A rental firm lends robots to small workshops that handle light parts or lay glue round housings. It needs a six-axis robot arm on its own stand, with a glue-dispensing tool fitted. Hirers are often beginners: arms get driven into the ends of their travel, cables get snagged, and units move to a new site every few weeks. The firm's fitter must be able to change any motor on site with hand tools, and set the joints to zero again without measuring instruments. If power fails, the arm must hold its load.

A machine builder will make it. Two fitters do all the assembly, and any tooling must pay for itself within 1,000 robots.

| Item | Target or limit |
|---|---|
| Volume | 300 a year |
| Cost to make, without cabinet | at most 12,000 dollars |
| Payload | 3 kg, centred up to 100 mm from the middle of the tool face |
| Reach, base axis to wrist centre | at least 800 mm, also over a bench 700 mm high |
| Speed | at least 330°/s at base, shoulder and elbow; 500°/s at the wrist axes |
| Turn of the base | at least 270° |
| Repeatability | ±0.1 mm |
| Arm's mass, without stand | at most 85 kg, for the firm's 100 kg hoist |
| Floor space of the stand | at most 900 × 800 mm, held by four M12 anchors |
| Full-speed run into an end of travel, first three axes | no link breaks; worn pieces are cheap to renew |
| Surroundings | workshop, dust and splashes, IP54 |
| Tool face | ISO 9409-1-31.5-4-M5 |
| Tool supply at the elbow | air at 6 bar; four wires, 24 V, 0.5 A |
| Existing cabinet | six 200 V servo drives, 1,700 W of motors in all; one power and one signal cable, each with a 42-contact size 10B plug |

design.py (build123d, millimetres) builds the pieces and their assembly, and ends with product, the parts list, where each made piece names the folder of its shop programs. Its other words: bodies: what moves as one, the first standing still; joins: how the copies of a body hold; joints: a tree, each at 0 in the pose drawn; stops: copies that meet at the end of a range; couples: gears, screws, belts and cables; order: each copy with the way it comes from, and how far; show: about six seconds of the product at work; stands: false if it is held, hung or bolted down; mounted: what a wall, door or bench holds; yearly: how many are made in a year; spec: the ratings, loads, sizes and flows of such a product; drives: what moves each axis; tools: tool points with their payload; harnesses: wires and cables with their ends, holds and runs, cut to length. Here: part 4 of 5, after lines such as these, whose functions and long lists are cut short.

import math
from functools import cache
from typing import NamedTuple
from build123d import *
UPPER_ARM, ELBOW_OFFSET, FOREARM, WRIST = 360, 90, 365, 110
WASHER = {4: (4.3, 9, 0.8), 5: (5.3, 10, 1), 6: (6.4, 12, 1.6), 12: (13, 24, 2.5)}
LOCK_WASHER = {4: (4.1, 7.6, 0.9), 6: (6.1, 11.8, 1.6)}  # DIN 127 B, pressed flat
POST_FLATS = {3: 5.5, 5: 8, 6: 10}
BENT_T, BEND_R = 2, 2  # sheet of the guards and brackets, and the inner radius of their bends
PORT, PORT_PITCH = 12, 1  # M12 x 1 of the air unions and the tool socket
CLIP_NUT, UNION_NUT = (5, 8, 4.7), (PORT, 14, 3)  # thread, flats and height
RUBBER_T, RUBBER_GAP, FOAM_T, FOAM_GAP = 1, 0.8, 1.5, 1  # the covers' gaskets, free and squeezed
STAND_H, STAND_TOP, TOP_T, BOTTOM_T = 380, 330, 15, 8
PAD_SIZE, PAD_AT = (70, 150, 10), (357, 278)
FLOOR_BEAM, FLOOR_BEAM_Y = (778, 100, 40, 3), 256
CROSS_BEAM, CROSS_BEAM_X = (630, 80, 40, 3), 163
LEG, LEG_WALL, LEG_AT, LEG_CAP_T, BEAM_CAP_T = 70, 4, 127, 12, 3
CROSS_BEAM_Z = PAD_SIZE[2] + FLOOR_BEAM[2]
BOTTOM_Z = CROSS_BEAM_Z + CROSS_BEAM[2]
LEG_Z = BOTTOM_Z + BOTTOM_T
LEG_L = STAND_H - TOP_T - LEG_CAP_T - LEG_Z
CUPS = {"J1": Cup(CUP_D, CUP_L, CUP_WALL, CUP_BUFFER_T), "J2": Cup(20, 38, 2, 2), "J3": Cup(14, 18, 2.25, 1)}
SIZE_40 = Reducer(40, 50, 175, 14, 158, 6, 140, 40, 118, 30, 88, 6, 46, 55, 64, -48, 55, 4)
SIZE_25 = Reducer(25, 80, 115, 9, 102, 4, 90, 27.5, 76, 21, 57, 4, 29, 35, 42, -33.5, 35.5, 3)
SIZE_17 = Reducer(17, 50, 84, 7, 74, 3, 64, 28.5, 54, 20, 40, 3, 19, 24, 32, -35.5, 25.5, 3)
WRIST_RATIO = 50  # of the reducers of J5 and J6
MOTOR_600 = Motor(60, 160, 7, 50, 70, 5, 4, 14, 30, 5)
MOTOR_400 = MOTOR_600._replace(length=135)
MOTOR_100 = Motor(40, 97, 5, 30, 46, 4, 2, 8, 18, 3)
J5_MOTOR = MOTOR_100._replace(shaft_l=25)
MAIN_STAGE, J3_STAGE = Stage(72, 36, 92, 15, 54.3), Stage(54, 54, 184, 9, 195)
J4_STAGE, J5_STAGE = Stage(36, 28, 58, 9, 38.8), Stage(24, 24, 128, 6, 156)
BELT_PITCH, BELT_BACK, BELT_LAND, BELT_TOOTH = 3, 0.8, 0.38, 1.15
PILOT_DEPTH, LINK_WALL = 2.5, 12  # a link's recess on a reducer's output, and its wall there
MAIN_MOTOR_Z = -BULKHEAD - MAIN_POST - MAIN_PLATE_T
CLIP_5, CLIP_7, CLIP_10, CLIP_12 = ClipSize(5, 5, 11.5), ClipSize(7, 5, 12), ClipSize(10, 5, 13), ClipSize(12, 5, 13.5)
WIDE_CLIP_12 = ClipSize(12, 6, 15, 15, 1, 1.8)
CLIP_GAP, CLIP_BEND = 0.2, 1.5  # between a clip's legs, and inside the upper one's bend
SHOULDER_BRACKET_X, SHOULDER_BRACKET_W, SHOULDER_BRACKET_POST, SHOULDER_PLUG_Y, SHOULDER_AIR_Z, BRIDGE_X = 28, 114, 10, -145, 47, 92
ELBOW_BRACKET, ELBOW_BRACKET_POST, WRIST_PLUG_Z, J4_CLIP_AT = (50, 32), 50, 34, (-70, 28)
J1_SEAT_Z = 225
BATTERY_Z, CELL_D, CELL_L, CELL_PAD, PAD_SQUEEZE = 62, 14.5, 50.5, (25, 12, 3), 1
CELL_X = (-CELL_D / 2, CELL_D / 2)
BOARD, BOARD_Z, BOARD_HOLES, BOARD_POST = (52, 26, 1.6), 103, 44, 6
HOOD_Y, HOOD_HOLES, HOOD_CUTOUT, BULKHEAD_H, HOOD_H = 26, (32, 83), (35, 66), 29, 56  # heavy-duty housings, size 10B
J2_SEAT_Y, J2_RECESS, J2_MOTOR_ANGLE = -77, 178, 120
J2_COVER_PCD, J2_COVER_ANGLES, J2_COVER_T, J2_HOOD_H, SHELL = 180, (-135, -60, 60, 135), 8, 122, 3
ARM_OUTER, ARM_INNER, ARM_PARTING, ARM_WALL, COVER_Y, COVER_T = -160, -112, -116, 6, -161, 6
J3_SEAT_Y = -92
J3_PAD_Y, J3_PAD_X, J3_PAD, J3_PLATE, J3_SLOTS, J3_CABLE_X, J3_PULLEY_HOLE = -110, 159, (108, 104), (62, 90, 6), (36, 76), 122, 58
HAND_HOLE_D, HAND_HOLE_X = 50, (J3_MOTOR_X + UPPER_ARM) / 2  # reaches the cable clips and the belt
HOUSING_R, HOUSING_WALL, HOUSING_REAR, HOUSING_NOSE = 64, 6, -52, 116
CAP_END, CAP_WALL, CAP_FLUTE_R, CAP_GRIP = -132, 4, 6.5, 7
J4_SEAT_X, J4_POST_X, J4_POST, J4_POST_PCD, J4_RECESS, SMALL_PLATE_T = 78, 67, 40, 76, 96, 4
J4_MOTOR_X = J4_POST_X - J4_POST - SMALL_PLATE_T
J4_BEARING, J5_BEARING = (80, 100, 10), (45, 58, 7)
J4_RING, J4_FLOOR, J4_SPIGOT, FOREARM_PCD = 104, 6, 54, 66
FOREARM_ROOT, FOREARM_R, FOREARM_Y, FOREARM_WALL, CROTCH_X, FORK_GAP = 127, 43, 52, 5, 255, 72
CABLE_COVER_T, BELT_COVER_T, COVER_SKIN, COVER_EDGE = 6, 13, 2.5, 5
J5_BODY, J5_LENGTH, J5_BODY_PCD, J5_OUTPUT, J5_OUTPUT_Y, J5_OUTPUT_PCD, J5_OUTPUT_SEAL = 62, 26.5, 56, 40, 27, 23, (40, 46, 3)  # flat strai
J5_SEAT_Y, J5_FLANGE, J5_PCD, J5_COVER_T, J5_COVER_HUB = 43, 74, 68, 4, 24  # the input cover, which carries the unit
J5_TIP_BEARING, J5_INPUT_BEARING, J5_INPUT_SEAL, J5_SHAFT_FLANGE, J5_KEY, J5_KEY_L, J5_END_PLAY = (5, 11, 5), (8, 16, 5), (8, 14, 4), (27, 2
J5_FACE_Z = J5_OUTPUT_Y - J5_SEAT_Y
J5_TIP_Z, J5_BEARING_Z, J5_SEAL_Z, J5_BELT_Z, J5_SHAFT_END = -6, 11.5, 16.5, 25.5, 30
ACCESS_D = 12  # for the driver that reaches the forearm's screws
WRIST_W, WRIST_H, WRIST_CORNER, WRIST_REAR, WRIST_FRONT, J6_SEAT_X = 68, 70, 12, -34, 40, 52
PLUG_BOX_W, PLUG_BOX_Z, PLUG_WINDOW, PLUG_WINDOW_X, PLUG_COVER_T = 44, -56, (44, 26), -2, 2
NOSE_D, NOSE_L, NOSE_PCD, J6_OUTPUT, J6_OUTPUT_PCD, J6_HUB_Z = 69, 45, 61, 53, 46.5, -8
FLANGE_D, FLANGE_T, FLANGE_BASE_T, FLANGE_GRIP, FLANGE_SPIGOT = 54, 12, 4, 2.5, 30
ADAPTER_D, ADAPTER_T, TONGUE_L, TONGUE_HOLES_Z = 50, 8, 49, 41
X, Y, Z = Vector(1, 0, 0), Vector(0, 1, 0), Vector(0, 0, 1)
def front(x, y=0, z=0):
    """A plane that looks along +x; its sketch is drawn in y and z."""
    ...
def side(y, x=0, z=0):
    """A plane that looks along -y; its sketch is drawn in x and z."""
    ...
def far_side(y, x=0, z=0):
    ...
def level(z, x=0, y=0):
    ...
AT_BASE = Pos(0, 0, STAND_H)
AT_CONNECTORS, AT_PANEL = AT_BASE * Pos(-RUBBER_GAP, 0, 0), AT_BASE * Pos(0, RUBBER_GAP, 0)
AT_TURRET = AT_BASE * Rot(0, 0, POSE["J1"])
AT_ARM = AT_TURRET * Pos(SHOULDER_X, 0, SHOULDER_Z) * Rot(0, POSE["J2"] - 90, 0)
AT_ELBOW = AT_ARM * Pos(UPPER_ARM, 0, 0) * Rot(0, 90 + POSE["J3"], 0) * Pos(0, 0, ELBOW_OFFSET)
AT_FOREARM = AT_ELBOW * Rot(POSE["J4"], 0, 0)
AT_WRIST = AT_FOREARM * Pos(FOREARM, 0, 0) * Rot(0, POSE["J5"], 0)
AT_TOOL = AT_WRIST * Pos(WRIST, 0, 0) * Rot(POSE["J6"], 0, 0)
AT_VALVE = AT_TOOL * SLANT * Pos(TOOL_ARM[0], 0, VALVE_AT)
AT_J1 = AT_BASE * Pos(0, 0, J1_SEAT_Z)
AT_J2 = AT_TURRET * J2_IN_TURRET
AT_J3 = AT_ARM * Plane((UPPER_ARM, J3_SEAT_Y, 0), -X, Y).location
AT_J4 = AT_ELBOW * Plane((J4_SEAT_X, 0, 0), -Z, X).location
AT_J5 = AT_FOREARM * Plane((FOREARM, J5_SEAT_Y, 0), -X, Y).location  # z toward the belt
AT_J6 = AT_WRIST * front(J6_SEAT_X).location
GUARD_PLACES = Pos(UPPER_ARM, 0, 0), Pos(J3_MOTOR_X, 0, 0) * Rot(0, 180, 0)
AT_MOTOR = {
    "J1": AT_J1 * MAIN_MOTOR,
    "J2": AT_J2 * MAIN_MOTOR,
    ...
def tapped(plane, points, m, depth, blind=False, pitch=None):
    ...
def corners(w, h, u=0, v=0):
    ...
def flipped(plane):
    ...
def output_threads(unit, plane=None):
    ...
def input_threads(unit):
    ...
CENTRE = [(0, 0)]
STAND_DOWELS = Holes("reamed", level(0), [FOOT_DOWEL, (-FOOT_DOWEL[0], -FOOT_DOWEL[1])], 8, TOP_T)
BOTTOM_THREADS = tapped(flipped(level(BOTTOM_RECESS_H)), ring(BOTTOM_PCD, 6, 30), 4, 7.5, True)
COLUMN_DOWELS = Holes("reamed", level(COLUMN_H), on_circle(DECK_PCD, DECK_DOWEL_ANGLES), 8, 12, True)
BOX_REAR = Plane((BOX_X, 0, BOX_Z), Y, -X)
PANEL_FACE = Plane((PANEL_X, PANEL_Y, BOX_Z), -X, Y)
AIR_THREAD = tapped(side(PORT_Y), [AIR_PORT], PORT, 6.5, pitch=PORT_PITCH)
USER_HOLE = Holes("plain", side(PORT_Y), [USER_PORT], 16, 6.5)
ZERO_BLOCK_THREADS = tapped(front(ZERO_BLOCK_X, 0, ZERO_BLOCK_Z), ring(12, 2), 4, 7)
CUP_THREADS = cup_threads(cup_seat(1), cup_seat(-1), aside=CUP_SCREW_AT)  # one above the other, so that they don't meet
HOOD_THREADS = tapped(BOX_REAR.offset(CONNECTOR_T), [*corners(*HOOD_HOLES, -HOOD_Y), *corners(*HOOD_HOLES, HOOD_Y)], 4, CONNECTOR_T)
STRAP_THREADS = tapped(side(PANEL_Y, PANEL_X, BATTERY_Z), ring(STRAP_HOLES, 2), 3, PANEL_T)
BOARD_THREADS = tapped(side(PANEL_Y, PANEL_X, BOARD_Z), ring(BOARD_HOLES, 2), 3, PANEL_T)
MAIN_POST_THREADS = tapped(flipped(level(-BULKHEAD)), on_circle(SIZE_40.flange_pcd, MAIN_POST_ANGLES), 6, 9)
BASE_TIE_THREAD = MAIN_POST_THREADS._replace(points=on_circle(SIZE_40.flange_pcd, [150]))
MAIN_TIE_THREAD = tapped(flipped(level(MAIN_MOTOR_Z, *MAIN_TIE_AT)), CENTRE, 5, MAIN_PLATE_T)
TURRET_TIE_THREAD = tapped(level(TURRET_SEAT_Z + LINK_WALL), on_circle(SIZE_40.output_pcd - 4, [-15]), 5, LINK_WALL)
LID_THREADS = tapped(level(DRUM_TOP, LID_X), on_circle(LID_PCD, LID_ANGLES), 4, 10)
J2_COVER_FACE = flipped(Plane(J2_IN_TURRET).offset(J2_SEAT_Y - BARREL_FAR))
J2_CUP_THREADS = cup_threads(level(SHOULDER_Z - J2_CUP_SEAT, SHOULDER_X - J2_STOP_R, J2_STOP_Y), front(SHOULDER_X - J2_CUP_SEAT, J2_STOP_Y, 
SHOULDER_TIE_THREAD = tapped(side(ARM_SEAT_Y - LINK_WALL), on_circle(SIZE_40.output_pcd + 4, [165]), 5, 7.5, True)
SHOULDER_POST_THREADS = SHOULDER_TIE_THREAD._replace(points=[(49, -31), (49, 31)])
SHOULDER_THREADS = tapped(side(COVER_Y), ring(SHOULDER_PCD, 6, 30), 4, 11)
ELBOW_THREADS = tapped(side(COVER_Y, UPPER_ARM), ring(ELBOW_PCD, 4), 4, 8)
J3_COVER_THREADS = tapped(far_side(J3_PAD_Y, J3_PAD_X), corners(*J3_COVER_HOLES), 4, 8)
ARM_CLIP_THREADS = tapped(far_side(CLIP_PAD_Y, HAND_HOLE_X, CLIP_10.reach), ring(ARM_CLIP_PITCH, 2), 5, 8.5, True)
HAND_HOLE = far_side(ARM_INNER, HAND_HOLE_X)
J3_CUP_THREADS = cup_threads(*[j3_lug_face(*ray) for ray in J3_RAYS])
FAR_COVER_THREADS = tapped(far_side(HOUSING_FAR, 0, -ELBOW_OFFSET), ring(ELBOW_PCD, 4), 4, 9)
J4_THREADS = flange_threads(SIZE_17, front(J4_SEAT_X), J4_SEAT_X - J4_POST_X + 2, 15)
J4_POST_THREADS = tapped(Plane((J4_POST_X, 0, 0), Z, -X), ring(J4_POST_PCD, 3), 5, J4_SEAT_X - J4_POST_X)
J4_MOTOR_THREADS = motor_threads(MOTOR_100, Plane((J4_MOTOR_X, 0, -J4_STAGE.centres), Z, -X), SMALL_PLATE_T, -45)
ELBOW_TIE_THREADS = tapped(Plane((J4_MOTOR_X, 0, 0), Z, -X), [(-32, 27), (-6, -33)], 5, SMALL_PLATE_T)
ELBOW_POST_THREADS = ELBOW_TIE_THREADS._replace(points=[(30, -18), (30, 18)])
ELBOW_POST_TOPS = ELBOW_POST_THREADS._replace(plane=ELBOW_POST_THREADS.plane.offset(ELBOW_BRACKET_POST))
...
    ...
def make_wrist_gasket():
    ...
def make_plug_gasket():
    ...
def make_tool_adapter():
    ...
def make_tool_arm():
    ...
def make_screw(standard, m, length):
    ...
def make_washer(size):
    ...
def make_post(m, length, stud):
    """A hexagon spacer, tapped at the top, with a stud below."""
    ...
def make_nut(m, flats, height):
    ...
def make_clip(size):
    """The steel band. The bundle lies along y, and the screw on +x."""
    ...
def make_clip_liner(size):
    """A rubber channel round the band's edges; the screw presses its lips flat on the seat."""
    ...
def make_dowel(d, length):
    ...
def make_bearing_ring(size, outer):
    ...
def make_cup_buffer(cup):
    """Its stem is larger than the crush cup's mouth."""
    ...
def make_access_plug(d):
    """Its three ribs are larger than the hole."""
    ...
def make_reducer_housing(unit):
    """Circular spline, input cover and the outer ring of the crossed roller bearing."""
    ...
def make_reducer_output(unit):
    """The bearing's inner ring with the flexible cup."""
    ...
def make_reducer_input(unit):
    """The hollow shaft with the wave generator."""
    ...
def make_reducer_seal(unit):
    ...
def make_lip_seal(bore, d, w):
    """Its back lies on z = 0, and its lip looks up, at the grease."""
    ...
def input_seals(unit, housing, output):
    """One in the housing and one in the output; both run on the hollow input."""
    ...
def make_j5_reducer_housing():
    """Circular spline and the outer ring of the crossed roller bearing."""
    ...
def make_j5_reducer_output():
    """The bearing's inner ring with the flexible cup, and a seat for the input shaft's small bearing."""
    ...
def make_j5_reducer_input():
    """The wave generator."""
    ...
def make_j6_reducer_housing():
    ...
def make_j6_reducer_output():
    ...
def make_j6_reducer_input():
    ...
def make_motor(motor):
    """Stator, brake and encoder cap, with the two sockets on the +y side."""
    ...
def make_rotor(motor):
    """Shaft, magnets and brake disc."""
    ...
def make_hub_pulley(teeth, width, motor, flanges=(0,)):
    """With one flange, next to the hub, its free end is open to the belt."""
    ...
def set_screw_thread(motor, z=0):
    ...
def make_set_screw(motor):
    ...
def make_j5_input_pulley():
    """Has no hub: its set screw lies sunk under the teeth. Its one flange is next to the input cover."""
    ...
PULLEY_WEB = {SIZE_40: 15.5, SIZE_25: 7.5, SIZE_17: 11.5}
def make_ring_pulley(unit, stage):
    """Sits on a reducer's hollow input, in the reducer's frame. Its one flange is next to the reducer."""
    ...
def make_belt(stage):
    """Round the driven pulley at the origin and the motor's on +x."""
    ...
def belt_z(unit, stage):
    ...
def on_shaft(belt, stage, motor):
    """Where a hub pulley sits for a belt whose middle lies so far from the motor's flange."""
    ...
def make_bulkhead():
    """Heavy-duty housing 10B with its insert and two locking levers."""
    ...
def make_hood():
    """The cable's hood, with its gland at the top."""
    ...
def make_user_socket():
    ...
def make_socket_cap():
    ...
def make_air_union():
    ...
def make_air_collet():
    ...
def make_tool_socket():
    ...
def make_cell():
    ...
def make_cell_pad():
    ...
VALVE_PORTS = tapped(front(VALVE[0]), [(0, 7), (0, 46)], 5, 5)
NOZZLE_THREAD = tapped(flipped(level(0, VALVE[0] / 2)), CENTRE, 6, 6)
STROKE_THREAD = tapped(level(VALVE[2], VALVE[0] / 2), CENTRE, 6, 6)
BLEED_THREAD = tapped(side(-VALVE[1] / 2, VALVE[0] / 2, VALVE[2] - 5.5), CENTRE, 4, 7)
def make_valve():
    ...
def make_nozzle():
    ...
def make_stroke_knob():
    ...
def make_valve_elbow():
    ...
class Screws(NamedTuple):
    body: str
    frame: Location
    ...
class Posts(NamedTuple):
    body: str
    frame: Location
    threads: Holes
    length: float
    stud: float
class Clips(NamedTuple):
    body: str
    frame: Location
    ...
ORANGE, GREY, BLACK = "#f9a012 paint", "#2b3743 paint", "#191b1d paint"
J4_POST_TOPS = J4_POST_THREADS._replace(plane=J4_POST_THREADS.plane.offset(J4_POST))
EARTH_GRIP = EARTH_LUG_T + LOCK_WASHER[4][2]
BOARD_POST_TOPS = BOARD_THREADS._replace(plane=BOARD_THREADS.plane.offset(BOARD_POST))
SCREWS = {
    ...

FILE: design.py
    "Far cover screw": Screws("elbow", AT_ELBOW, FAR_COVER_THREADS, COVER_T - 2.5 + RUBBER_GAP, 12, "ISO7380"),
    "J4 flange screw": Screws("elbow", AT_ELBOW, J4_THREADS, SIZE_17.flange_t, 16),
    "J4 pulley screw": Screws("J4 input", AT_J4, input_threads(SIZE_17), PULLEY_WEB[SIZE_17], 16, "ISO7380"),
    "J4 motor screw": Screws("elbow", AT_ELBOW, J4_MOTOR_THREADS, MOTOR_100.flange_t, 10),
    "J4 plate screw": Screws("elbow", AT_ELBOW, J4_POST_TOPS, SMALL_PLATE_T + WASHER[5][2], 12),
    "Elbow bracket screw": Screws("elbow", AT_ELBOW, ELBOW_POST_TOPS, BENT_T, 8, "ISO7380"),
    "Elbow earth screw": Screws("elbow", AT_ELBOW, ELBOW_EARTH_THREAD, EARTH_GRIP, 8, "ISO7380", "zinc steel"),
    "Elbow cap screw": Screws("elbow", AT_ELBOW, CAP_THREADS, CAP_GRIP + FOAM_GAP, 16, finish=ORANGE),
    "Forearm earth screw": Screws("forearm", AT_FOREARM, FOREARM_EARTH_THREAD, EARTH_GRIP, 8, "ISO7380", "zinc steel"),
    "J4 output screw": Screws("forearm", AT_FOREARM, J4_SHAFT_THREADS, J4_FLOOR, 12),
    "Forearm screw": Screws("forearm", AT_FOREARM, FOREARM_THREADS, LINK_WALL, 20),
    "J5 flange screw": Screws("forearm", AT_FOREARM, J5_THREADS, J5_COVER_HOLES.depth, 20),
    "J5 reducer screw": Screws("forearm", AT_J5, J5_BODY_THREADS, J5_COVER_T, 10),
    "J5 shaft screw": Screws("J5 input", AT_J5, J5_CAM_THREADS, J5_SHAFT_FLANGE[1], 6, "ISO7380"),
    "J5 motor screw": Screws("forearm", AT_FOREARM, J5_MOTOR_THREADS, MOTOR_100.flange_t, 10),
    "J5 plate screw": Screws("forearm", AT_FOREARM, J5_PLATE_THREADS, SMALL_PLATE_T + WASHER[4][2], 12),
    "Trunnion screw": Screws("wrist", AT_WRIST, TRUNNION_THREADS, TRUNNION_HOLES.depth, 16, "ISO7380"),
    "Cable cover screw": Screws("forearm", AT_FOREARM, CABLE_COVER_THREADS, CABLE_COVER_T + FOAM_GAP, 12, "ISO10642", ORANGE),
    "Belt cover screw": Screws("forearm", AT_FOREARM, BELT_COVER_THREADS, BELT_COVER_T + FOAM_GAP, 20, "ISO7380", ORANGE),
    "J5 output screw": Screws("wrist", AT_WRIST, WRIST_THREADS, WRIST_HOLES.depth, 8),
    "J6 motor screw": Screws("wrist", AT_WRIST, J6_MOTOR_THREADS, MOTOR_100.flange_t, 12),
    "J6 flange screw": Screws("wrist", AT_WRIST, J6_FLANGE_THREADS, J6_FLANGE_HOLES.depth, 16),
    "J6 reducer screw": Screws("wrist", AT_WRIST, NOSE_THREADS, 24, 30),
    "Wrist cap screw": Screws("wrist", AT_WRIST, WRIST_CAP_THREADS, SHELL + FOAM_GAP, 10, "ISO7380", "zinc steel"),
    "Key hole screw": Screws("wrist", AT_WRIST, KEY_THREAD, 0, 6, "ISO7380", ORANGE),
    "Plug cover screw": Screws("wrist", AT_WRIST, PLUG_COVER_THREADS, PLUG_COVER_T + FOAM_GAP, 8, "ISO7380", ORANGE),
    "J6 output screw": Screws("flange", AT_TOOL, J6_OUTPUT_THREADS, FLANGE_GRIP, 8, finish="zinc steel"),
    "Adapter screw": Screws("flange", AT_TOOL, TOOL_THREADS, ADAPTER_T, 14),
    "Tool arm screw": Screws("flange", AT_TOOL, TONGUE_THREADS, ADAPTER_T, 16, finish="zinc steel"),
    "Valve screw": Screws("flange", AT_TOOL, VALVE_THREADS, 22, 30, finish="zinc steel"),
    "Bleed screw": Screws("flange", AT_VALVE, BLEED_THREAD, 0, 5, "ISO7380", "brass"),
}
WASHERS = {f"{joint} plate washer": SCREWS[f"{joint} plate screw"] for joint in ("J1", "J2", "J3", "J4", "J5")}
WASHERS |= {f"{joint} output washer": SCREWS[f"{joint} output screw"] for joint in ("J1", "J2", "J3")}
WASHERS |= {"Foot washer": SCREWS["Foot bolt"], "Earth washer": SCREWS["Earth screw"]._replace(grip=WASHER[6][2])}
LOCK_WASHERS = {name.replace("screw", "lock washer"): s for name, s in SCREWS.items() if "earth" in name.lower()}
POSTS = {
    "Board post": Posts("base", AT_PANEL, BOARD_THREADS, BOARD_POST, 3),
    "Base tie post": Posts("base", AT_J1, BASE_TIE_THREAD, 160, 9),
    "J1 tie post": Posts("base", AT_J1, MAIN_TIE_THREAD, 35, 6),
    "Turret tie post": Posts("turret", AT_TURRET, TURRET_TIE_THREAD, 40, 8),
    "J2 tie post": Posts("turret", AT_J2, MAIN_TIE_THREAD, 140, 6),
    "Shoulder tie post": Posts("upper arm", AT_ARM, SHOULDER_TIE_THREAD, 20, 6),
    "Shoulder bracket post": Posts("upper arm", AT_ARM, SHOULDER_POST_THREADS, SHOULDER_BRACKET_POST, 6),
    "J4 motor post": Posts("elbow", AT_ELBOW, J4_POST_THREADS, J4_POST, 8),
    "Elbow tie post": Posts("elbow", AT_ELBOW, ELBOW_TIE_THREADS, 45, 6),
    "Elbow bracket post": Posts("elbow", AT_ELBOW, ELBOW_POST_THREADS, ELBOW_BRACKET_POST, 6),
    "Root tie post": Posts("forearm", AT_FOREARM, ROOT_TIE_THREAD, 35, 8),
}


def on_post(name, size, toward, k=0):
    """A clip that is screwed to the end of a post."""
    p = POSTS[name]
    return Clips(p.body, p.frame, p.threads._replace(plane=p.threads.plane.offset(p.length), points=[p.threads.points[k]]), size, toward)


# A clip grips the harness on both sides of J1 to J4, at the J3 belt, ahead of the J5 loop and at the leads of J1 and J4
CLIPS = {
    "Base clip": on_post("Base tie post", WIDE_CLIP_12, X + Y),
    "J1 clip": on_post("J1 tie post", CLIP_5, -Y),
    "Turret clip": on_post("Turret tie post", CLIP_12, -Y),
    "J2 clip": on_post("J2 tie post", CLIP_12, X),
    "Shoulder clip": on_post("Shoulder tie post", CLIP_12, Z),
    "Arm clip": Clips("upper arm", AT_ARM, ARM_CLIP_THREADS, CLIP_10, Z),
    "Elbow clip": on_post("Elbow tie post", CLIP_10, -Y),
    "J4 lead clip": on_post("Elbow tie post", CLIP_5, 3 * Y - Z, 1),
    "J4 clip": Clips("elbow", AT_ELBOW, J4_CLIP_THREAD, CLIP_7, -Z),
    "Root clip": on_post("Root tie post", CLIP_7, Z),
    "Cheek clip": Clips("forearm", AT_FOREARM, CHEEK_CLIP_THREAD, CLIP_5, Z),
}

for name, c in CLIPS.items():
    length = 12 if name in ("Base clip", "J4 clip") else 10
    SCREWS[f"{name} screw"] = WASHERS[f"{name} washer"] = Screws(c.body, c.frame, c.threads, 2 * c.size.t + CLIP_GAP + WASHER[c.size.m][2], length, "ISO7380", "zinc steel")


def clips(name, make=make_clip):
    return [place * make(CLIPS[name].size) for place in CLIPS[name].places()]


def screws(name):
    s = SCREWS[name]
    return [s.frame * place * make_screw(s.standard, s.threads.d, s.length) for place in s.threads.places(s.grip)]


def washers(name):
    s = (WASHERS | LOCK_WASHERS)[name]
    size = (WASHER if name in WASHERS else LOCK_WASHER)[s.threads.d]
    return [s.frame * place * make_washer(size) for place in s.threads.places(s.grip - size[2])]


def buffers(joint, frame, threads):
    return [frame * thread.plane.location * make_cup_buffer(CUPS[joint]) for thread in threads]


def lift(threads, gap):
    """A cover stands off its seat by its squeezed gasket."""
    return Pos(gap * threads.plane.z_dir)


def posts(name):
    p = POSTS[name]
    return [p.frame * place * make_post(p.threads.d, p.length, p.stud) for place in p.threads.places()]


# A reducer's output, in the frame of the link that it carries
OUT_J1 = AT_TURRET * Pos(0, 0, J1_SEAT_Z)
OUT_J2 = AT_ARM * side(J2_SEAT_Y).location
OUT_J3 = AT_ELBOW * far_side(J3_SEAT_Y, 0, -ELBOW_OFFSET).location
OUT_J4 = AT_FOREARM * front(J4_SEAT_X).location
OUT_J5 = AT_WRIST * far_side(J5_SEAT_Y).location
OUT_J6 = AT_TOOL * front(J6_SEAT_X - WRIST).location
MAIN_PULLEY = on_shaft(belt_z(SIZE_40, MAIN_STAGE) - MAIN_MOTOR_Z, MAIN_STAGE, MOTOR_400)
J3_PULLEY = on_shaft(J3_PAD_Y + J3_PLATE[2] - J3_SEAT_Y - belt_z(SIZE_25, J3_STAGE), J3_STAGE, MOTOR_400)
J4_PULLEY = on_shaft(J4_SEAT_X + belt_z(SIZE_17, J4_STAGE) - J4_MOTOR_X, J4_STAGE, MOTOR_100)
J5_PULLEY = on_shaft(J5_SEAT_Y + J5_BELT_Z - FOREARM_Y, J5_STAGE, J5_MOTOR)
J5_INPUT_PULLEY = flipped(level(J5_SHAFT_END)).location
AT_BULKHEAD = [AT_CONNECTORS * HOOD_THREADS.plane.location * Pos(u, 0, 0) for u in (-HOOD_Y, HOOD_Y)]
AT_CELLS = AT_PANEL * STRAP_THREADS.plane.location
AT_USER_SOCKET = AT_BASE * USER_HOLE.places()[0]
AT_AIR = [AT_BASE * AIR_THREAD.places()[0], AT_ELBOW * OUTLET_THREADS.places()[0], AT_ARM * front(SHOULDER_BRACKET_X + BENT_T, SHOULDER_PLUG_Y, SHOULDER_AIR_Z).location]
AT_TOOL_SOCKET = AT_ELBOW * OUTLET_THREADS.places()[1]
QUARTERS = [Rot(0, 0, a) for a in (0, 90, 180, 270)]

if __name__ == "__main__":
    assembly = Compound(children=[
        *[Pos(x, y, 0) * Rot(0, 0, 180 * (y < 0)) * make_foot_pad() for x, y in corners(2 * PAD_AT[0], 2 * PAD_AT[1])],  # Foot pad
        *[Pos(0, y, CROSS_BEAM_Z - FLOOR_BEAM[2] / 2) * make_floor_beam() for y in (FLOOR_BEAM_Y, -FLOOR_BEAM_Y)],  # Floor beam
        *[Pos(x, y, CROSS_BEAM_Z - FLOOR_BEAM[2] / 2) * Rot(0, 0, 180 * (x < 0)) * make_beam_cap() for x, y in corners(FLOOR_BEAM[0], 2 * FLOOR_BEAM_Y)],  # Beam cap
        *[Pos(x, 0, BOTTOM_Z - CROSS_BEAM[2] / 2) * Rot(0, 0, 90) * make_cross_beam() for x in (CROSS_BEAM_X, -CROSS_BEAM_X)],  # Cross beam
        *[Pos(x, y, BOTTOM_Z - CROSS_BEAM[2] / 2) * Rot(0, 0, 180 * (y < 0)) * make_cross_beam_cap() for y, x in corners(CROSS_BEAM[0], 2 * CROSS_BEAM_X)],  # Cross beam cap
        Pos(0, 0, BOTTOM_Z) * make_bottom_plate(),  # Bottom plate-1
        *[turn * Pos(LEG_AT, LEG_AT, LEG_Z + LEG_L / 2) * make_leg() for turn in QUARTERS],  # Leg
        *[turn * Pos(LEG_AT, LEG_AT, LEG_Z + LEG_L) * make_leg_cap() for turn in QUARTERS],  # Leg cap
        AT_BASE * make_top_plate(),  # Top plate-1
        *[AT_BASE * place * make_dowel(8, 30) for place in STAND_DOWELS.places(-TOP_T)],  # Foot dowel
        AT_BASE * make_base(),  # Base-1
        AT_BASE * BOTTOM_THREADS.plane.location * make_bottom_gasket(),  # Bottom gasket-1
        AT_BASE * lift(BOTTOM_THREADS, RUBBER_GAP) * make_bottom_cover(),  # Bottom cover-1
        AT_BASE * BOX_REAR.location * make_connector_gasket(),  # Connector gasket-1
        AT_CONNECTORS * make_connector_plate(),  # Connector plate-1
        *[place * make_bulkhead() for place in AT_BULKHEAD],  # Bulkhead
        *[place * make_hood() for place in AT_BULKHEAD],  # Hood
        AT_BASE * PANEL_FACE.location * make_battery_gasket(),  # Battery gasket-1
        AT_PANEL * make_battery_panel(),  # Battery panel-1
        *[AT_CELLS * Pos(x, 0, 0) * make_cell() for x in CELL_X],  # Cell
        AT_CELLS * make_cell_pad(),  # Cell pad-1
        AT_CELLS * make_battery_strap(),  # Battery strap-1
        AT_PANEL * BOARD_POST_TOPS.plane.location * make_battery_board(),  # Battery board-1
        AT_USER_SOCKET * make_user_socket(),  # User socket-1
        AT_USER_SOCKET * make_socket_cap(),  # Socket cap-1
        *[place * make_air_union() for place in AT_AIR],  # Air union
        *[place * make_air_collet() for place in AT_AIR],  # Air collet
        AT_BASE * ZERO_BLOCK_THREADS.plane.location * make_zero_block(),  # Zero block-1
        AT_BASE * make_j1_deck(),  # J1 deck-1
        *[AT_BASE * place * make_dowel(8, 24) for place in COLUMN_DOWELS.places(-COLUMN_DOWELS.depth)],  # Deck dowel
        AT_BASE * make_stop_block(),  # Stop block-1
        *[AT_BASE * thread.plane.location * make_crush_cup() for thread in CUP_THREADS],  # Crush cup
        *buffers("J1", AT_BASE, CUP_THREADS),  # J1 buffer
        *[AT_J1 * place * make_j1_motor_post() for place in MAIN_POST_THREADS.places()],  # J1 motor post
        *[place * make_reducer_housing(SIZE_40) for place in (AT_J1, AT_J2)],  # Main reducer housing
        *[place * make_reducer_seal(SIZE_40) for place in (AT_J1, AT_J2)],  # Main reducer seal
        *[seal for places in ((AT_J1, OUT_J1), (AT_J2, OUT_J2)) for seal in input_seals(SIZE_40, *places)],  # Main input seal
        *[place * make_reducer_input(SIZE_40) for place in (AT_J1, AT_J2)],  # Main reducer input
        *[place * make_reducer_output(SIZE_40) for place in (OUT_J1, OUT_J2)],  # Main reducer output
        *[place * make_ring_pulley(SIZE_40, MAIN_STAGE) for place in (AT_J1, AT_J2)],  # Main input pulley
        *[place * Pos(0, 0, belt_z(SIZE_40, MAIN_STAGE)) * make_belt(MAIN_STAGE) for place in (AT_J1, AT_J2)],  # Main belt
        *[place * make_main_motor_plate() for place in (AT_J1, AT_J2)],  # Main motor plate
        *[AT_MOTOR[j] * MAIN_PULLEY * make_hub_pulley(MAIN_STAGE.driver, MAIN_STAGE.width, MOTOR_400) for j in ("J1", "J2")],  # Main motor pulley
        *[AT_MOTOR[j] * MAIN_PULLEY * make_set_screw(MOTOR_400) for j in ("J1", "J2")],  # Main set screw
        *[place * Pos(0, 0, SIZE_40.output_z) * make_main_cable_tube() for place in (OUT_J1, OUT_J2)],  # Main cable tube
        AT_MOTOR["J1"] * make_motor(MOTOR_400),  # J1 motor-1
        AT_MOTOR["J1"] * make_rotor(MOTOR_400),  # J1 rotor-1
        AT_TURRET * make_turret(),  # Turret-1
        AT_TURRET * LID_THREADS.plane.location * make_lid_gasket(),  # Lid gasket-1
        AT_TURRET * LID_THREADS.plane.offset(RUBBER_GAP).location * make_turret_lid(),  # Turret lid-1
        *[AT_TURRET * thread.plane.location * make_j2_crush_cup() for thread in J2_CUP_THREADS],  # J2 crush cup
        *buffers("J2", AT_TURRET, J2_CUP_THREADS),  # J2 buffer
        AT_MOTOR["J2"] * make_motor(MOTOR_600),  # J2 motor-1
        AT_MOTOR["J2"] * make_rotor(MOTOR_600),  # J2 rotor-1
        AT_TURRET * J2_COVER_FACE.location * make_j2_cover_gasket(),  # J2 cover gasket-1
        AT_TURRET * J2_COVER_FACE.offset(FOAM_GAP).location * make_j2_motor_cover(),  # J2 motor cover-1
        AT_ARM * make_upper_arm(),  # Upper arm-1
        AT_ARM * HAND_HOLE.location * make_access_plug(HAND_HOLE_D),  # Hand hole plug-1
        *[AT_ARM * thread.plane.location * make_j3_crush_cup() for thread in J3_CUP_THREADS],  # J3 crush cup
        *buffers("J3", AT_ARM, J3_CUP_THREADS),  # J3 buffer
        AT_ARM * GUARD_PLACES[0] * make_upper_belt_guard(),  # Upper belt guard-1
        AT_ARM * GUARD_PLACES[1] * make_lower_belt_guard(),  # Lower belt guard-1
        AT_ARM * make_shoulder_plug_bracket(),  # Shoulder plug bracket-1
        AT_AIR[2] * flipped(level(-BENT_T)).location * make_nut(*UNION_NUT),  # Air union nut-1
        AT_ARM * SHOULDER_THREADS.plane.location * make_shoulder_gasket(),  # Shoulder gasket-1
        AT_ARM * SHOULDER_THREADS.plane.offset(RUBBER_GAP).location * make_shoulder_cover(),  # Shoulder cover-1
        AT_ARM * ELBOW_THREADS.plane.location * make_elbow_gasket(),  # Elbow gasket-1
        AT_ARM * ELBOW_THREADS.plane.offset(RUBBER_GAP).location * make_elbow_cover(),  # Elbow cover-1
        AT_J3 * make_reducer_housing(SIZE_25),  # J3 reducer housing-1
        AT_J3 * make_reducer_seal(SIZE_25),  # J3 reducer seal-1
        *input_seals(SIZE_25, AT_J3, OUT_J3),  # J3 input seal
        AT_J3 * make_reducer_input(SIZE_25),  # J3 reducer input-1
        OUT_J3 * make_reducer_output(SIZE_25),  # J3 reducer output-1
        AT_J3 * make_ring_pulley(SIZE_25, J3_STAGE),  # J3 input pulley-1
        AT_J3 * Pos(0, 0, belt_z(SIZE_25, J3_STAGE)) * make_belt(J3_STAGE),  # J3 belt-1
        AT_ARM * make_j3_motor_plate(),  # J3 motor plate-1
        AT_MOTOR["J3"] * make_motor(MOTOR_400),  # J3 motor-1
        AT_MOTOR["J3"] * make_rotor(MOTOR_400),  # J3 rotor-1
        AT_MOTOR["J3"] * J3_PULLEY * make_hub_pulley(J3_STAGE.driver, J3_STAGE.width, MOTOR_400, (0, 1)),  # J3 motor pulley-1
        AT_MOTOR["J3"] * J3_PULLEY * make_set_screw(MOTOR_400),  # J3 set screw-1
        AT_ARM * J3_COVER_THREADS.plane.location * make_j3_cover_gasket(),  # J3 cover gasket-1
        AT_ARM * lift(J3_COVER_THREADS, FOAM_GAP) * make_j3_motor_cover(),  # J3 motor cover-1
        OUT_J3 * Pos(0, 0, SIZE_25.output_z) * make_j3_cable_tube(),  # J3 cable tube-1
        AT_ELBOW * make_elbow_housing(),  # Elbow housing-1
        AT_ELBOW * FAR_COVER_THREADS.plane.location * make_elbow_gasket(),  # Elbow gasket-2
        AT_ELBOW * FAR_COVER_THREADS.plane.offset(RUBBER_GAP).location * make_elbow_cover(),  # Elbow cover-2
        AT_ELBOW * CAP_THREADS.plane.location * make_cap_gasket(),  # Cap gasket-1
        AT_ELBOW * make_elbow_cap(),  # Elbow cap-1
        AT_TOOL_SOCKET * make_tool_socket(),  # Tool socket-1
        AT_J4 * Rot(0, 0, 15) * make_reducer_housing(SIZE_17),  # J4 reducer housing-1
        AT_J4 * make_reducer_seal(SIZE_17),  # J4 reducer seal-1
        *input_seals(SIZE_17, AT_J4, OUT_J4),  # J4 input seal
        AT_J4 * make_reducer_input(SIZE_17),  # J4 reducer input-1
        OUT_J4 * make_reducer_output(SIZE_17),  # J4 reducer output-1
        AT_J4 * make_ring_pulley(SIZE_17, J4_STAGE),  # J4 input pulley-1
        AT_J4 * Pos(0, 0, belt_z(SIZE_17, J4_STAGE)) * make_belt(J4_STAGE),  # J4 belt-1
        AT_ELBOW * make_j4_motor_plate(),  # J4 motor plate-1
        AT_ELBOW * make_elbow_plug_bracket(),  # Elbow plug bracket-1
        AT_ELBOW * J4_CLIP_THREAD.from_behind().places()[0] * make_nut(*CLIP_NUT),  # J4 clip nut-1
        AT_MOTOR["J4"] * make_motor(MOTOR_100),  # J4 motor-1
        AT_MOTOR["J4"] * make_rotor(MOTOR_100),  # J4 rotor-1
        AT_MOTOR["J4"] * J4_PULLEY * make_hub_pulley(J4_STAGE.driver, J4_STAGE.width, MOTOR_100),  # J4 motor pulley-1
        AT_MOTOR["J4"] * J4_PULLEY * make_set_screw(MOTOR_100),  # J4 set screw-1
        AT_ELBOW * front(HOUSING_NOSE - J4_BEARING[2]).location * make_bearing_ring(J4_BEARING, True),  # J4 bearing outer ring-1
        AT_ELBOW * front(HOUSING_NOSE - J4_BEARING[2]).location * make_bearing_ring(J4_BEARING, False),  # J4 bearing inner ring-1
        AT_FOREARM * make_j4_shaft(),  # J4 shaft-1
        OUT_J4 * Pos(0, 0, SIZE_17.output_z) * make_j4_cable_tube(),  # J4 cable tube-1
        AT_FOREARM * SHAFT_DOWEL.places(-SHAFT_DOWEL.depth)[0] * make_dowel(5, 12),  # Dowel-1
        AT_FOREARM * make_forearm(),  # Forearm-1
        *[AT_FOREARM * place * make_access_plug(ACCESS_D) for place in ACCESS_HOLES.places()],  # Access plug
        *[AT_FOREARM * threads.plane.location * make_forearm_gasket() for threads in (CABLE_COVER_THREADS, BELT_COVER_THREADS)],  # Forearm gasket
        AT_FOREARM * lift(CABLE_COVER_THREADS, FOAM_GAP) * make_cable_cover(),  # Cable cover-1
        AT_FOREARM * lift(BELT_COVER_THREADS, FOAM_GAP) * make_belt_cover(),  # Belt cover-1
        AT_J5 * make_j5_reducer_housing(),  # J5 reducer housing-1
        AT_J5 * make_j5_reducer_input(),  # J5 reducer input-1
        OUT_J5 * make_j5_reducer_output(),  # J5 reducer output-1
        AT_J5 * Pos(0, 0, J5_FACE_Z + 3) * make_lip_seal(*J5_OUTPUT_SEAL),  # J5 reducer seal-1
        AT_J5 * make_j5_input_cover(),  # J5 input cover-1
        AT_J5 * make_j5_input_shaft(),  # J5 input shaft-1
        AT_J5 * make_j5_key(),  # J5 key-1
        AT_J5 * Pos(0, 0, J5_TIP_Z) * make_bearing_ring(J5_TIP_BEARING, True),  # J5 tip bearing outer ring-1
        AT_J5 * Pos(0, 0, J5_TIP_Z) * make_bearing_ring(J5_TIP_BEARING, False),  # J5 tip bearing inner ring-1
        AT_J5 * Pos(0, 0, J5_BEARING_Z) * make_bearing_ring(J5_INPUT_BEARING, True),  # J5 input bearing outer ring-1
        AT_J5 * Pos(0, 0, J5_BEARING_Z) * make_bearing_ring(J5_INPUT_BEARING, False),  # J5 input bearing inner ring-1
        AT_J5 * flipped(level(J5_SEAL_Z + J5_INPUT_SEAL[2])).location * make_lip_seal(*J5_INPUT_SEAL),  # J5 shaft seal-1
        AT_MOTOR["J5"] * J5_PULLEY * make_hub_pulley(J5_STAGE.driver, J5_STAGE.width, MOTOR_100, (0, 1)),  # J5 motor pulley-1
        AT_J5 * J5_INPUT_PULLEY * make_j5_input_pulley(),  # J5 input pulley-1
        AT_MOTOR["J5"] * J5_PULLEY * make_set_screw(MOTOR_100),  # J5 set screw-1
        AT_J5 * J5_INPUT_PULLEY * make_set_screw(MOTOR_100),  # J5 input set screw-1
        AT_J5 * Pos(0, 0, J5_BELT_Z) * make_belt(J5_STAGE),  # J5 belt-1
        AT_FOREARM * make_j5_motor_plate(),  # J5 motor plate-1
        AT_MOTOR["J5"] * make_motor(J5_MOTOR),  # J5 motor-1
        AT_MOTOR["J5"] * make_rotor(J5_MOTOR),  # J5 rotor-1
        AT_WRIST * make_trunnion(),  # Trunnion-1
        AT_WRIST * make_j5_cable_drum(),  # J5 cable drum-1
        AT_FOREARM * side(-FORK_GAP / 2, FOREARM).location * make_bearing_ring(J5_BEARING, True),  # J5 bearing outer ring-1
        AT_FOREARM * side(-FORK_GAP / 2, FOREARM).location * make_bearing_ring(J5_BEARING, False),  # J5 bearing inner ring-1
        AT_WRIST * make_wrist_body(),  # Wrist body-1
        AT_WRIST * make_j6_motor_flange(),  # J6 motor flange-1
        *[AT_WRIST * place * make_dowel(5, 12) for place in WRIST_DOWELS.places(-WRIST_DOWELS.depth)],  # Wrist dowel
        AT_WRIST * WRIST_CAP_THREADS.plane.location * make_wrist_gasket(),  # Wrist gasket-1
        AT_WRIST * lift(WRIST_CAP_THREADS, FOAM_GAP) * make_wrist_cap(),  # Wrist cap-1
        AT_WRIST * PLUG_COVER_THREADS.plane.location * make_plug_gasket(),  # Plug gasket-1
        AT_WRIST * lift(PLUG_COVER_THREADS, FOAM_GAP) * make_plug_cover(),  # Plug cover-1
        AT_MOTOR["J6"] * make_motor(MOTOR_100),  # J6 motor-1
        AT_MOTOR["J6"] * make_rotor(MOTOR_100),  # J6 rotor-1
        AT_J6 * make_j6_reducer_housing(),  # J6 reducer housing-1
        AT_J6 * Rot(0, 0, 180) * make_j6_reducer_input(),  # J6 reducer input-1
        AT_J6 * Pos(0, 0, J6_HUB_Z) * Rot(0, 0, 180) * make_set_screw(MOTOR_100),  # J6 set screw-1
        OUT_J6 * make_j6_reducer_output(),  # J6 reducer output-1
        AT_TOOL * make_tool_flange(),  # Tool flange-1

        AT_TOOL * TOOL_DOWEL.places(-6)[0] * make_dowel(5, 12),  # Dowel-2
        AT_TOOL * make_tool_adapter(),  # Tool adapter-1
        AT_TOOL * make_tool_arm(),  # Tool arm-1
        AT_VALVE * make_valve(),  # Valve-1
        AT_VALVE * NOZZLE_THREAD.places()[0] * make_nozzle(),  # Nozzle-1
        AT_VALVE * STROKE_THREAD.places()[0] * make_stroke_knob(),  # Stroke knob-1
        *[AT_VALVE * place * make_valve_elbow() for place in VALVE_PORTS.places()],  # Valve elbow
        *screws("Top plate bolt"),  # Top plate bolt
        *screws("Foot bolt"),  # Foot bolt
        *screws("Bottom cover screw"),  # Bottom cover screw
        *screws("Deck screw"),  # Deck screw
        *screws("Connector plate screw"),  # Connector plate screw
        *screws("Bulkhead screw"),  # Bulkhead screw
        *screws("Battery panel screw"),  # Battery panel screw
        *screws("Strap screw"),  # Strap screw
        *screws("Board screw"),  # Board screw
        *screws("User socket screw"),  # User socket screw
        *screws("Earth screw"),  # Earth screw
        *screws("Inner earth screw"),  # Inner earth screw
        *screws("Zero block screw"),  # Zero block screw
        *screws("Stop block screw"),  # Stop block screw
        *screws("Left cup screw"),  # Left cup screw
        *screws("Right cup screw"),  # Right cup screw
        *screws("Upper J2 cup screw"),  # Upper J2 cup screw
        *screws("Lower J2 cup screw"),  # Lower J2 cup screw
        *screws("Upper J3 cup screw"),  # Upper J3 cup screw
        *screws("Lower J3 cup screw"),  # Lower J3 cup screw
        *screws("J1 flange screw"),  # J1 flange screw
        *screws("J1 pulley screw"),  # J1 pulley screw
        *screws("J1 motor screw"),  # J1 motor screw
        *screws("J1 plate screw"),  # J1 plate screw
        *screws("J1 output screw"),  # J1 output screw
        *screws("Turret lid screw"),  # Turret lid screw
        *screws("J2 flange screw"),  # J2 flange screw
        *screws("J2 pulley screw"),  # J2 pulley screw
        *screws("J2 motor screw"),  # J2 motor screw
        *screws("J2 plate screw"),  # J2 plate screw
        *screws("J2 cover screw"),  # J2 cover screw
        *screws("J2 output screw"),  # J2 output screw
        *screws("Shoulder cover screw"),  # Shoulder cover screw
        *screws("Elbow cover screw"),  # Elbow cover screw
        *screws("Guard screw"),  # Guard screw
        *screws("Shoulder bracket screw"),  # Shoulder bracket screw
        *screws("J3 flange screw"),  # J3 flange screw
        *screws("J3 pulley screw"),  # J3 pulley screw
        *screws("J3 motor screw"),  # J3 motor screw
        *screws("J3 plate screw"),  # J3 plate screw
        *screws("J3 cover screw"),  # J3 cover screw
        *screws("J3 output screw"),  # J3 output screw
        *screws("Far cover screw"),  # Far cover screw
        *screws("J4 flange screw"),  # J4 flange screw
        *screws("J4 pulley screw"),  # J4 pulley screw
        *screws("J4 motor screw"),  # J4 motor screw
        *screws("J4 plate screw"),  # J4 plate screw
        *screws("Elbow bracket screw"),  # Elbow bracket screw
        *screws("Elbow earth screw"),  # Elbow earth screw
        *screws("Elbow cap screw"),  # Elbow cap screw
        *screws("J4 output screw"),  # J4 output screw
        *screws("Forearm screw"),  # Forearm screw
        *screws("Forearm earth screw"),  # Forearm earth screw
        *screws("J5 flange screw"),  # J5 flange screw
        *screws("J5 reducer screw"),  # J5 reducer screw
        *screws("J5 shaft screw"),  # J5 shaft screw
        *screws("J5 motor screw"),  # J5 motor screw
        *screws("J5 plate screw"),  # J5 plate screw
        *screws("Trunnion screw"),  # Trunnion screw
        *screws("Cable cover screw"),  # Cable cover screw
        *screws("Belt cover screw"),  # Belt cover screw
        *screws("J5 output screw"),  # J5 output screw
        *screws("J6 motor screw"),  # J6 motor screw
        *screws("J6 flange screw"),  # J6 flange screw
        *screws("J6 reducer screw"),  # J6 reducer screw
        *screws("Wrist cap screw"),  # Wrist cap screw
        *screws("Key hole screw"),  # Key hole screw
        *screws("Plug cover screw"),  # Plug cover screw
        *screws("J6 output screw"),  # J6 output screw
        *screws("Adapter screw"),  # Adapter screw
        *screws("Tool arm screw"),  # Tool arm screw
        *screws("Valve screw"),  # Valve screw
        *screws("Bleed screw"),  # Bleed screw
        *washers("Foot washer"),  # Foot washer
        *washers("J1 plate washer"),  # J1 plate washer
        *washers("J2 plate washer"),  # J2 plate washer
        *washers("J3 plate washer"),  # J3 plate washer
        *washers("J4 plate washer"),  # J4 plate washer
        *washers("J5 plate washer"),  # J5 plate washer
        *washers("J1 output washer"),  # J1 output washer
        *washers("J2 output washer"),  # J2 output washer
        *washers("J3 output washer"),  # J3 output washer
        *washers("Earth washer"),  # Earth washer
        *washers("Earth lock washer"),  # Earth lock washer
        *washers("Inner earth lock washer"),  # Inner earth lock washer
        *washers("Elbow earth lock washer"),  # Elbow earth lock washer
        *washers("Forearm earth lock washer"),  # Forearm earth lock washer
        *posts("Board post"),  # Board post
        *posts("Base tie post"),  # Base tie post
        *posts("J1 tie post"),  # J1 tie post
        *posts("Turret tie post"),  # Turret tie post
        *posts("J2 tie post"),  # J2 tie post
        *posts("Shoulder tie post"),  # Shoulder tie post
        *posts("Shoulder bracket post"),  # Shoulder bracket post
        *posts("J4 motor post"),  # J4 motor post
        *posts("Elbow tie post"),  # Elbow tie post
        *posts("Root tie post"),  # Root tie post
        *posts("Elbow bracket post"),  # Elbow bracket post
        *clips("Base clip"),  # Base clip
        *clips("Base clip", make_clip_liner),  # Base clip liner
        *washers("Base clip washer"),  # Base clip washer
        *screws("Base clip screw"),  # Base clip screw
        *clips("J1 clip"),  # J1 clip
        *clips("J1 clip", make_clip_liner),  # J1 clip liner
        *washers("J1 clip washer"),  # J1 clip washer
        *screws("J1 clip screw"),  # J1 clip screw
        *clips("Turret clip"),  # Turret clip
        *clips("Turret clip", make_clip_liner),  # Turret clip liner
        *washers("Turret clip washer"),  # Turret clip washer
        *screws("Turret clip screw"),  # Turret clip screw
        *clips("J2 clip"),  # J2 clip
        *clips("J2 clip", make_clip_liner),  # J2 clip liner
        *washers("J2 clip washer"),  # J2 clip washer
        *screws("J2 clip screw"),  # J2 clip screw
        *clips("Shoulder clip"),  # Shoulder clip
        *clips("Shoulder clip", make_clip_liner),  # Shoulder clip liner
        *washers("Shoulder clip washer"),  # Shoulder clip washer
        *screws("Shoulder clip screw"),  # Shoulder clip screw
        *clips("Arm clip"),  # Arm clip
        *clips("Arm clip", make_clip_liner),  # Arm clip liner
        *washers("Arm clip washer"),  # Arm clip washer
        *screws("Arm clip screw"),  # Arm clip screw
        *clips("Elbow clip"),  # Elbow clip
        *clips("Elbow clip", make_clip_liner),  # Elbow clip liner
        *washers("Elbow clip washer"),  # Elbow clip washer
        *screws("Elbow clip screw"),  # Elbow clip screw
        *clips("J4 lead clip"),  # J4 lead clip
        *clips("J4 lead clip", make_clip_liner),  # J4 lead clip liner
        *washers("J4 lead clip washer"),  # J4 lead clip washer
        *screws("J4 lead clip screw"),  # J4 lead clip screw
        *clips("J4 clip"),  # J4 clip
        *clips("J4 clip", make_clip_liner),  # J4 clip liner
        *washers("J4 clip washer"),  # J4 clip washer
        *screws("J4 clip screw"),  # J4 clip screw
        *clips("Root clip"),  # Root clip
        *clips("Root clip", make_clip_liner),  # Root clip liner
        *washers("Root clip washer"),  # Root clip washer
        *screws("Root clip screw"),  # Root clip screw
        *clips("Cheek clip"),  # Cheek clip
        *clips("Cheek clip", make_clip_liner),  # Cheek clip liner
        *washers("Cheek clip washer"),  # Cheek clip washer
        *screws("Cheek clip screw"),  # Cheek clip screw
    ])


# ======== The product
COUNTS = {"Foot pad": 4, "Floor beam": 2, "Beam cap": 4, "Cross beam": 2, "Cross beam cap": 4, "Leg": 4, "Leg cap": 4, "Foot dowel": 2, "Bulkhead": 2, "Hood": 2, "Cell": 2, "Access plug": 4, "Valve elbow": 2}
COUNTS |= {"J1 motor post": 4, "J1 buffer": 2, "J2 buffer": 2, "J3 buffer": 2, "Wrist dowel": 2, "Forearm gasket": 2, "Deck dowel": 2, "Crush cup": 2, "J2 crush cup": 2, "J3 crush cup": 2}
FASTENINGS = SCREWS | WASHERS | LOCK_WASHERS | POSTS | CLIPS | {f"{name} liner": c for name, c in CLIPS.items()}
COUNTS |= {name: len(f.threads.points) for name, f in FASTENINGS.items()}


def copies(*names):
    """A name with its number stands for that copy, one without for all copies of the piece."""
    return [copy for name in names for copy in ([name] if name[-2] == "-" or name[0] == "@" else [f"{name}-{k + 1}" for k in range(COUNTS.get(name, 1))])]


def point(frame, *at):
    return [round(v, 4) for v in (frame * Pos(*at)).position]


def way(frame, direction):
    return [round(v, 7) for v in ((frame * Pos(Vector(direction))).position - frame.position).normalized()]


def listed(*patterns, male=False):
    return [{"male": male, "d": h.d, "pitch": h.pitch, "from": point(place, 0, 0, 0), "to": point(place, 0, 0, -h.depth)} for h in patterns for place in h.places()]


def stud(m, length, pitch=None):
    return listed(tapped(level(0), CENTRE, m, length, pitch=pitch), male=True)


def bought(what, material, finish, grams, threads=None):
    return {"bought": what, "material": material, "finish": finish, "grams": grams} | ({"threads": threads} if threads else {})


STEEL, SHEET, SHAFT_STEEL, ALLOY_STEEL, IRON = "mild steel S235", "steel DC01", "steel C45", "alloy steel 42CrMo4", "cast iron"
# The foundry solution treats and ages the aluminium castings (T6) before they are machined
CAST, BAR, LIGHT_SHEET, PLASTIC = "aluminium A356", "aluminium 6061-T6", "aluminium 5052-H32", "PC-ABS V0"
PURE_BAR = "aluminium 1050-H14"
ACETAL, NYLON, RUBBER, FOAM = "acetal (POM)", "PA12", "rubber NBR", "foam"
MADE = [
    (STEEL, BLACK, ["Foot pad", "Floor beam", "Beam cap", "Cross beam", "Cross beam cap", "Bottom plate", "Leg", "Leg cap", "Top plate"]),
    (IRON, GREY, ["Base"]),
    (SHEET, GREY, ["Bottom cover", "Connector plate", "Battery panel"]),
    (SHEET, "zinc steel", ["Battery strap", "J4 motor plate", "J5 motor plate", "Upper belt guard", "Lower belt guard", "Shoulder plug bracket", "Elbow plug bracket"]),
    (STEEL, "zinc steel", ["J3 motor plate"]),
    (LIGHT_SHEET, "aluminium", ["Main motor plate"]),
    (STEEL, "blackened steel", ["J1 deck"]),
    (PURE_BAR, "aluminium", ["Crush cup"]),
    (PURE_BAR, ORANGE, ["J2 crush cup", "J3 crush cup"]),
    (ALLOY_STEEL, "blackened steel", ["Stop block", "J5 input shaft"]),
    (STEEL, GREY, ["Zero block"]),
    (SHAFT_STEEL, "nickel", ["J4 shaft", "Trunnion", "Tool flange"]),
    ("FR4", "green", ["Battery board"]),
    (ACETAL, "white plastic", ["Main cable tube", "J3 cable tube", "J4 cable tube"]),
    (NYLON, "white plastic", ["J5 cable drum"]),
    (CAST, ORANGE, ["Turret", "Upper arm", "Elbow housing", "Elbow cap", "Forearm"]),
    (BAR, ORANGE, ["Turret lid", "Shoulder cover", "Elbow cover", "Cable cover", "Wrist body", "J6 motor flange"]),
    (LIGHT_SHEET, ORANGE, ["Plug cover"]),
    (PLASTIC, ORANGE, ["J2 motor cover", "J3 motor cover", "Belt cover", "Wrist cap"]),
    (BAR, "aluminium", ["J1 motor post", "J5 input cover", "Tool adapter", "Tool arm"]),
    (RUBBER, "black rubber", ["Bottom gasket", "Connector gasket", "Battery gasket", "Lid gasket", "Shoulder gasket", "Elbow gasket"]),
    (FOAM, "#e8901c plastic", ["J2 cover gasket", "J3 cover gasket", "Cap gasket", "Forearm gasket", "Wrist gasket", "Plug gasket"]),
]
PIECES = {name: {"folder": name.lower().replace(" ", "_"), "material": material, "finish": finish} for material, finish, names in MADE for name in names}
PIECES |= {name: {"bought": f"{s.standard} M{s.threads.d}x{s.length}", "finish": s.finish} for name, s in SCREWS.items()}
PIECES |= {name: {"bought": f"ISO7089 M{s.threads.d}", "finish": s.finish} for name, s in WASHERS.items()}
for name, s in LOCK_WASHERS.items():
    m = s.threads.d
    PIECES[name] = bought("spring lock washer M{}, DIN 127 B, {} x {} x {}".format(m, *LOCK_WASHER[m]), "spring steel", "zinc steel", {4: 0.2, 6: 0.9}[m])
for (joint, cup), grams in zip(CUPS.items(), (1.5, 1.5, 0.5)):
    PIECES[f"{joint} buffer"] = bought(f"push-in buffer {cup.d} x {cup.buffer} for a {cup.d - 2 * cup.wall:g} mm bore, polyurethane rubber 90 Shore A", "rubber", "#e8901c plastic", grams)
for name, p in POSTS.items():
    m = p.threads.d
    ends = listed(tapped(level(p.length), CENTRE, m, min(2 * m, p.length - 1))) + stud(m, p.stud)
    PIECES[name] = bought(f"steel hexagon spacer M{m} x {p.length}, stud {p.stud}", "steel", "zinc steel", round(0.0065 * POST_FLATS[m] ** 2 * p.length), ends)
for name, c in CLIPS.items():
    what = f"P-clip {c.size.d} mm, band {c.size.width} wide, rubber-lined steel, M{c.size.m}"
    band, liner = {CLIP_5: (4.2, 0.6), CLIP_7: (4.7, 0.8), CLIP_10: (5.4, 1.1), CLIP_12: (5.9, 1.3), WIDE_CLIP_12: (10.1, 1.8)}[c.size]
    PIECES |= {name: bought(what, "steel", "zinc steel", band), f"{name} liner": bought(what, "rubber", "black rubber", liner) | {"flexible": True}}
for name, unit, torque, grams, finish in (("Main", SIZE_40, (137, 402), (5220, 1540, 660), "grey steel"), ("J3", SIZE_25, (63, 137), (1420, 420, 200), ORANGE), ("J4", SIZE_17, (16, 34), (675, 200, 120), "grey steel")):
    what = f"strain wave reducer, hollow shaft, size {unit.size}, {unit.ratio} to 1, {torque[0]} N m, peak {torque[1]}, with crossed roller bearing, output pilot, lip seal at the output and a low-friction FKM contact lip seal at each end of the hollow input"
    PIECES[f"{name} reducer housing"] = bought(what, "alloy steel", finish, grams[0])
    PIECES[f"{name} reducer output"] = bought(what, "bearing steel", "bright steel", grams[1], listed(output_threads(unit)))
    PIECES[f"{name} reducer input"] = bought(what, "alloy steel", "bright steel", grams[2], listed(input_threads(unit)))
    PIECES[f"{name} reducer seal"] = bought(what, "rubber NBR", "black rubber", unit.size // 4)
    PIECES[f"{name} input seal"] = bought(what, "rubber FKM", "black rubber", unit.size // 8)
WATTS = {"J1": 400, "J2": 600, "J3": 400, "J4": 100, "J5": 100, "J6": 100}
for joint, watts in WATTS.items():
    torque, grams = {100: (0.32, 560), 400: (1.27, 1700), 600: (1.91, 2200)}[watts]
    what = f"AC servo motor 200 V {watts} W, {torque} N m, 6500 rpm, with 24 V spring brake and 17-bit absolute encoder, for {joint}"
    PIECES[f"{joint} motor"] = bought(what, "aluminium", "black paint", 0.75 * grams)
    PIECES[f"{joint} rotor"] = bought(what, "steel", "bright steel", 0.25 * grams)
for name, pulley, stage, motor, grams in (("Main", "Main motor pulley", MAIN_STAGE, MOTOR_400, (50, 70)), ("J3", "J3 motor pulley", J3_STAGE, MOTOR_400, (66, 35)),
                                          ("J4", "J4 motor pulley", J4_STAGE, MOTOR_100, (28, 19)), ("J5", "J5 motor pulley", J5_STAGE, MOTOR_100, (10, 0))):
    flanges = "two flanges" if name in ("J3", "J5") else "one flange"
    what = f"toothed pulley 3MGT, {stage.driver} teeth, {stage.width} mm belt, {flanges}, finished bore {motor.shaft} with keyway and set screw"
    PIECES[pulley] = bought(what, "aluminium", "aluminium", grams[0], listed(set_screw_thread(motor)))
    PIECES[f"{name} set screw"] = bought(what, "steel", "black steel", 0.4 if motor.frame == 60 else 0.15, listed(set_screw_thread(motor), male=True))
    length = stage.teeth * BELT_PITCH
    PIECES[f"{name} belt"] = bought(f"toothed belt GT3 {length}-3MGT-{stage.width}", "rubber", "black rubber", round(0.0022 * length * stage.width)) | {"flexible": True}
    if grams[1]:
        PIECES[f"{name} input pulley"] = bought(f"toothed pulley 3MGT, {stage.driven} teeth, {stage.width} mm belt, one flange, with pilot and bolt circle", "aluminium", "aluminium", grams[1])
    else:
        for piece, like in (("input pulley", pulley), ("input set screw", f"{name} set screw")):
            PIECES[f"{name} {piece}"] = PIECES[like] | {"bought": what.replace(flanges, "one flange, no hub")}
J5_UNIT = f"strain wave reducer, flat unit, size 17, {J5_BODY} x {J5_LENGTH}, {WRIST_RATIO} to 1, 11 N m, peak 23, with crossed roller bearing and output lip seal, open at the wave generator"
J6_UNIT = f"strain wave reducer, cup unit, size 14, {WRIST_RATIO} to 1, 7 N m, sealed, with crossed roller bearing"
HEAVY_DUTY = "heavy-duty connector 10B, 42 crimp contacts, 250 V 10 A, bulkhead housing with levers and hood with gland"
ROUND_SOCKET = "round flange socket 16 mm, 4 pins, 50 V 1 A, with rear header and dust cap"
AIR_UNION = "bulkhead push-in union M12 x 1 for 4 mm tube, 10 bar"
GLUE_VALVE = "needle dispensing valve, air operated, with nozzle and stroke knob"
PIECES |= {
    "J5 reducer housing": bought(J5_UNIT, "alloy steel", "grey steel", 290, listed(J5_BODY_THREADS)),
    "J5 reducer output": bought(J5_UNIT, "bearing steel", "bright steel", 130, listed(WRIST_THREADS._replace(plane=flipped(level(J5_FACE_Z))))),
    "J5 reducer input": bought(J5_UNIT, "alloy steel", "bright steel", 40, listed(J5_CAM_THREADS)),
    "J5 reducer seal": bought(J5_UNIT, "rubber NBR", "black rubber", 2),
    "J5 shaft seal": bought("radial shaft lip seal {} x {} x {}, FKM".format(*J5_INPUT_SEAL), "rubber FKM", "black rubber", 1),
    "J5 key": bought(f"parallel key DIN 6885 A {J5_KEY} x {J5_KEY} x {J5_KEY_L}", "steel", "bright steel", 0.3),
    "J6 reducer housing": bought(J6_UNIT, "aluminium and steel", "black paint", 380),
    "J6 reducer output": bought(J6_UNIT, "bearing steel", "bright steel", 170, listed(J6_OUTPUT_THREADS._replace(plane=level(NOSE_L + 1)))),
    "J6 reducer input": bought(J6_UNIT, "alloy steel", "bright steel", 50, listed(set_screw_thread(MOTOR_100, J6_HUB_Z))),
    "J6 set screw": bought(J6_UNIT, "steel", "black steel", 0.15, listed(set_screw_thread(MOTOR_100), male=True)),
    "Deck dowel": bought("hardened dowel pin 8 m6 x 24, steel, ISO 8734", "steel", "ground steel", 9.4),
    "J4 clip nut": {"bought": "ISO4032 M5", "finish": "zinc steel"},
    "Foot dowel": {"bought": "ISO2338 8x30"},
    "Dowel": {"bought": "ISO2338 5x12"},
    "Wrist dowel": {"bought": "ISO2338 5x12"},
    "Hand hole plug": bought(f"ribbed rubber blanking plug {HAND_HOLE_D} mm", "rubber NBR", "black rubber", 17),
    "Access plug": bought("ribbed rubber blanking plug 12 mm", "rubber NBR", "black rubber", 1),
    "Bulkhead": bought(HEAVY_DUTY, "aluminium", "#8f9896 paint", 170),
    "Hood": bought(HEAVY_DUTY, "aluminium", "#8f9896 paint", 220),
    "User socket": bought(ROUND_SOCKET, "zinc", "nickel", 25),
    "Socket cap": bought(ROUND_SOCKET, "PP", "#1f78d0 plastic", 2),
    "Air union": bought(AIR_UNION, "brass", "nickel", 14, stud(PORT, 8, PORT_PITCH)),
    "Air collet": bought(AIR_UNION, "acetal (POM)", "#1f48d0 plastic", 0.3),
    "Air union nut": bought("lock nut M12 x 1, 14 across flats, 3 high", "brass", "nickel", 1.5, listed(tapped(level(UNION_NUT[2]), CENTRE, PORT, UNION_NUT[2], pitch=PORT_PITCH))),
    "Tool socket": bought("round panel socket M12 x 1, 4 pins, 50 V 1 A, with rear header", "brass", "nickel", 15, stud(PORT, 10, PORT_PITCH)),
    "Cell": bought("lithium primary cell ER14505, 3.6 V, sleeved, with leads and fuse", "PVC sleeve", "#1f68b8 plastic", 19),
    "Cell pad": bought("self-adhesive EPDM foam pad {} x {} x {}".format(*CELL_PAD), "foam", "black rubber", 0.1),
    "Valve": bought(GLUE_VALVE, "aluminium", "#c87818 paint", 110, listed(VALVE_PORTS, NOZZLE_THREAD, STROKE_THREAD, BLEED_THREAD)),
    "Nozzle": bought(GLUE_VALVE, "stainless steel 304", "bright steel", 12, stud(6, 5)),
    "Stroke knob": bought(GLUE_VALVE, "stainless steel 304", "bright steel", 7, stud(6, 5)),
    "Valve elbow": bought("swivel elbow M5 for 4 mm tube", "PBT", "white plastic", 4, stud(5, 4)),
}
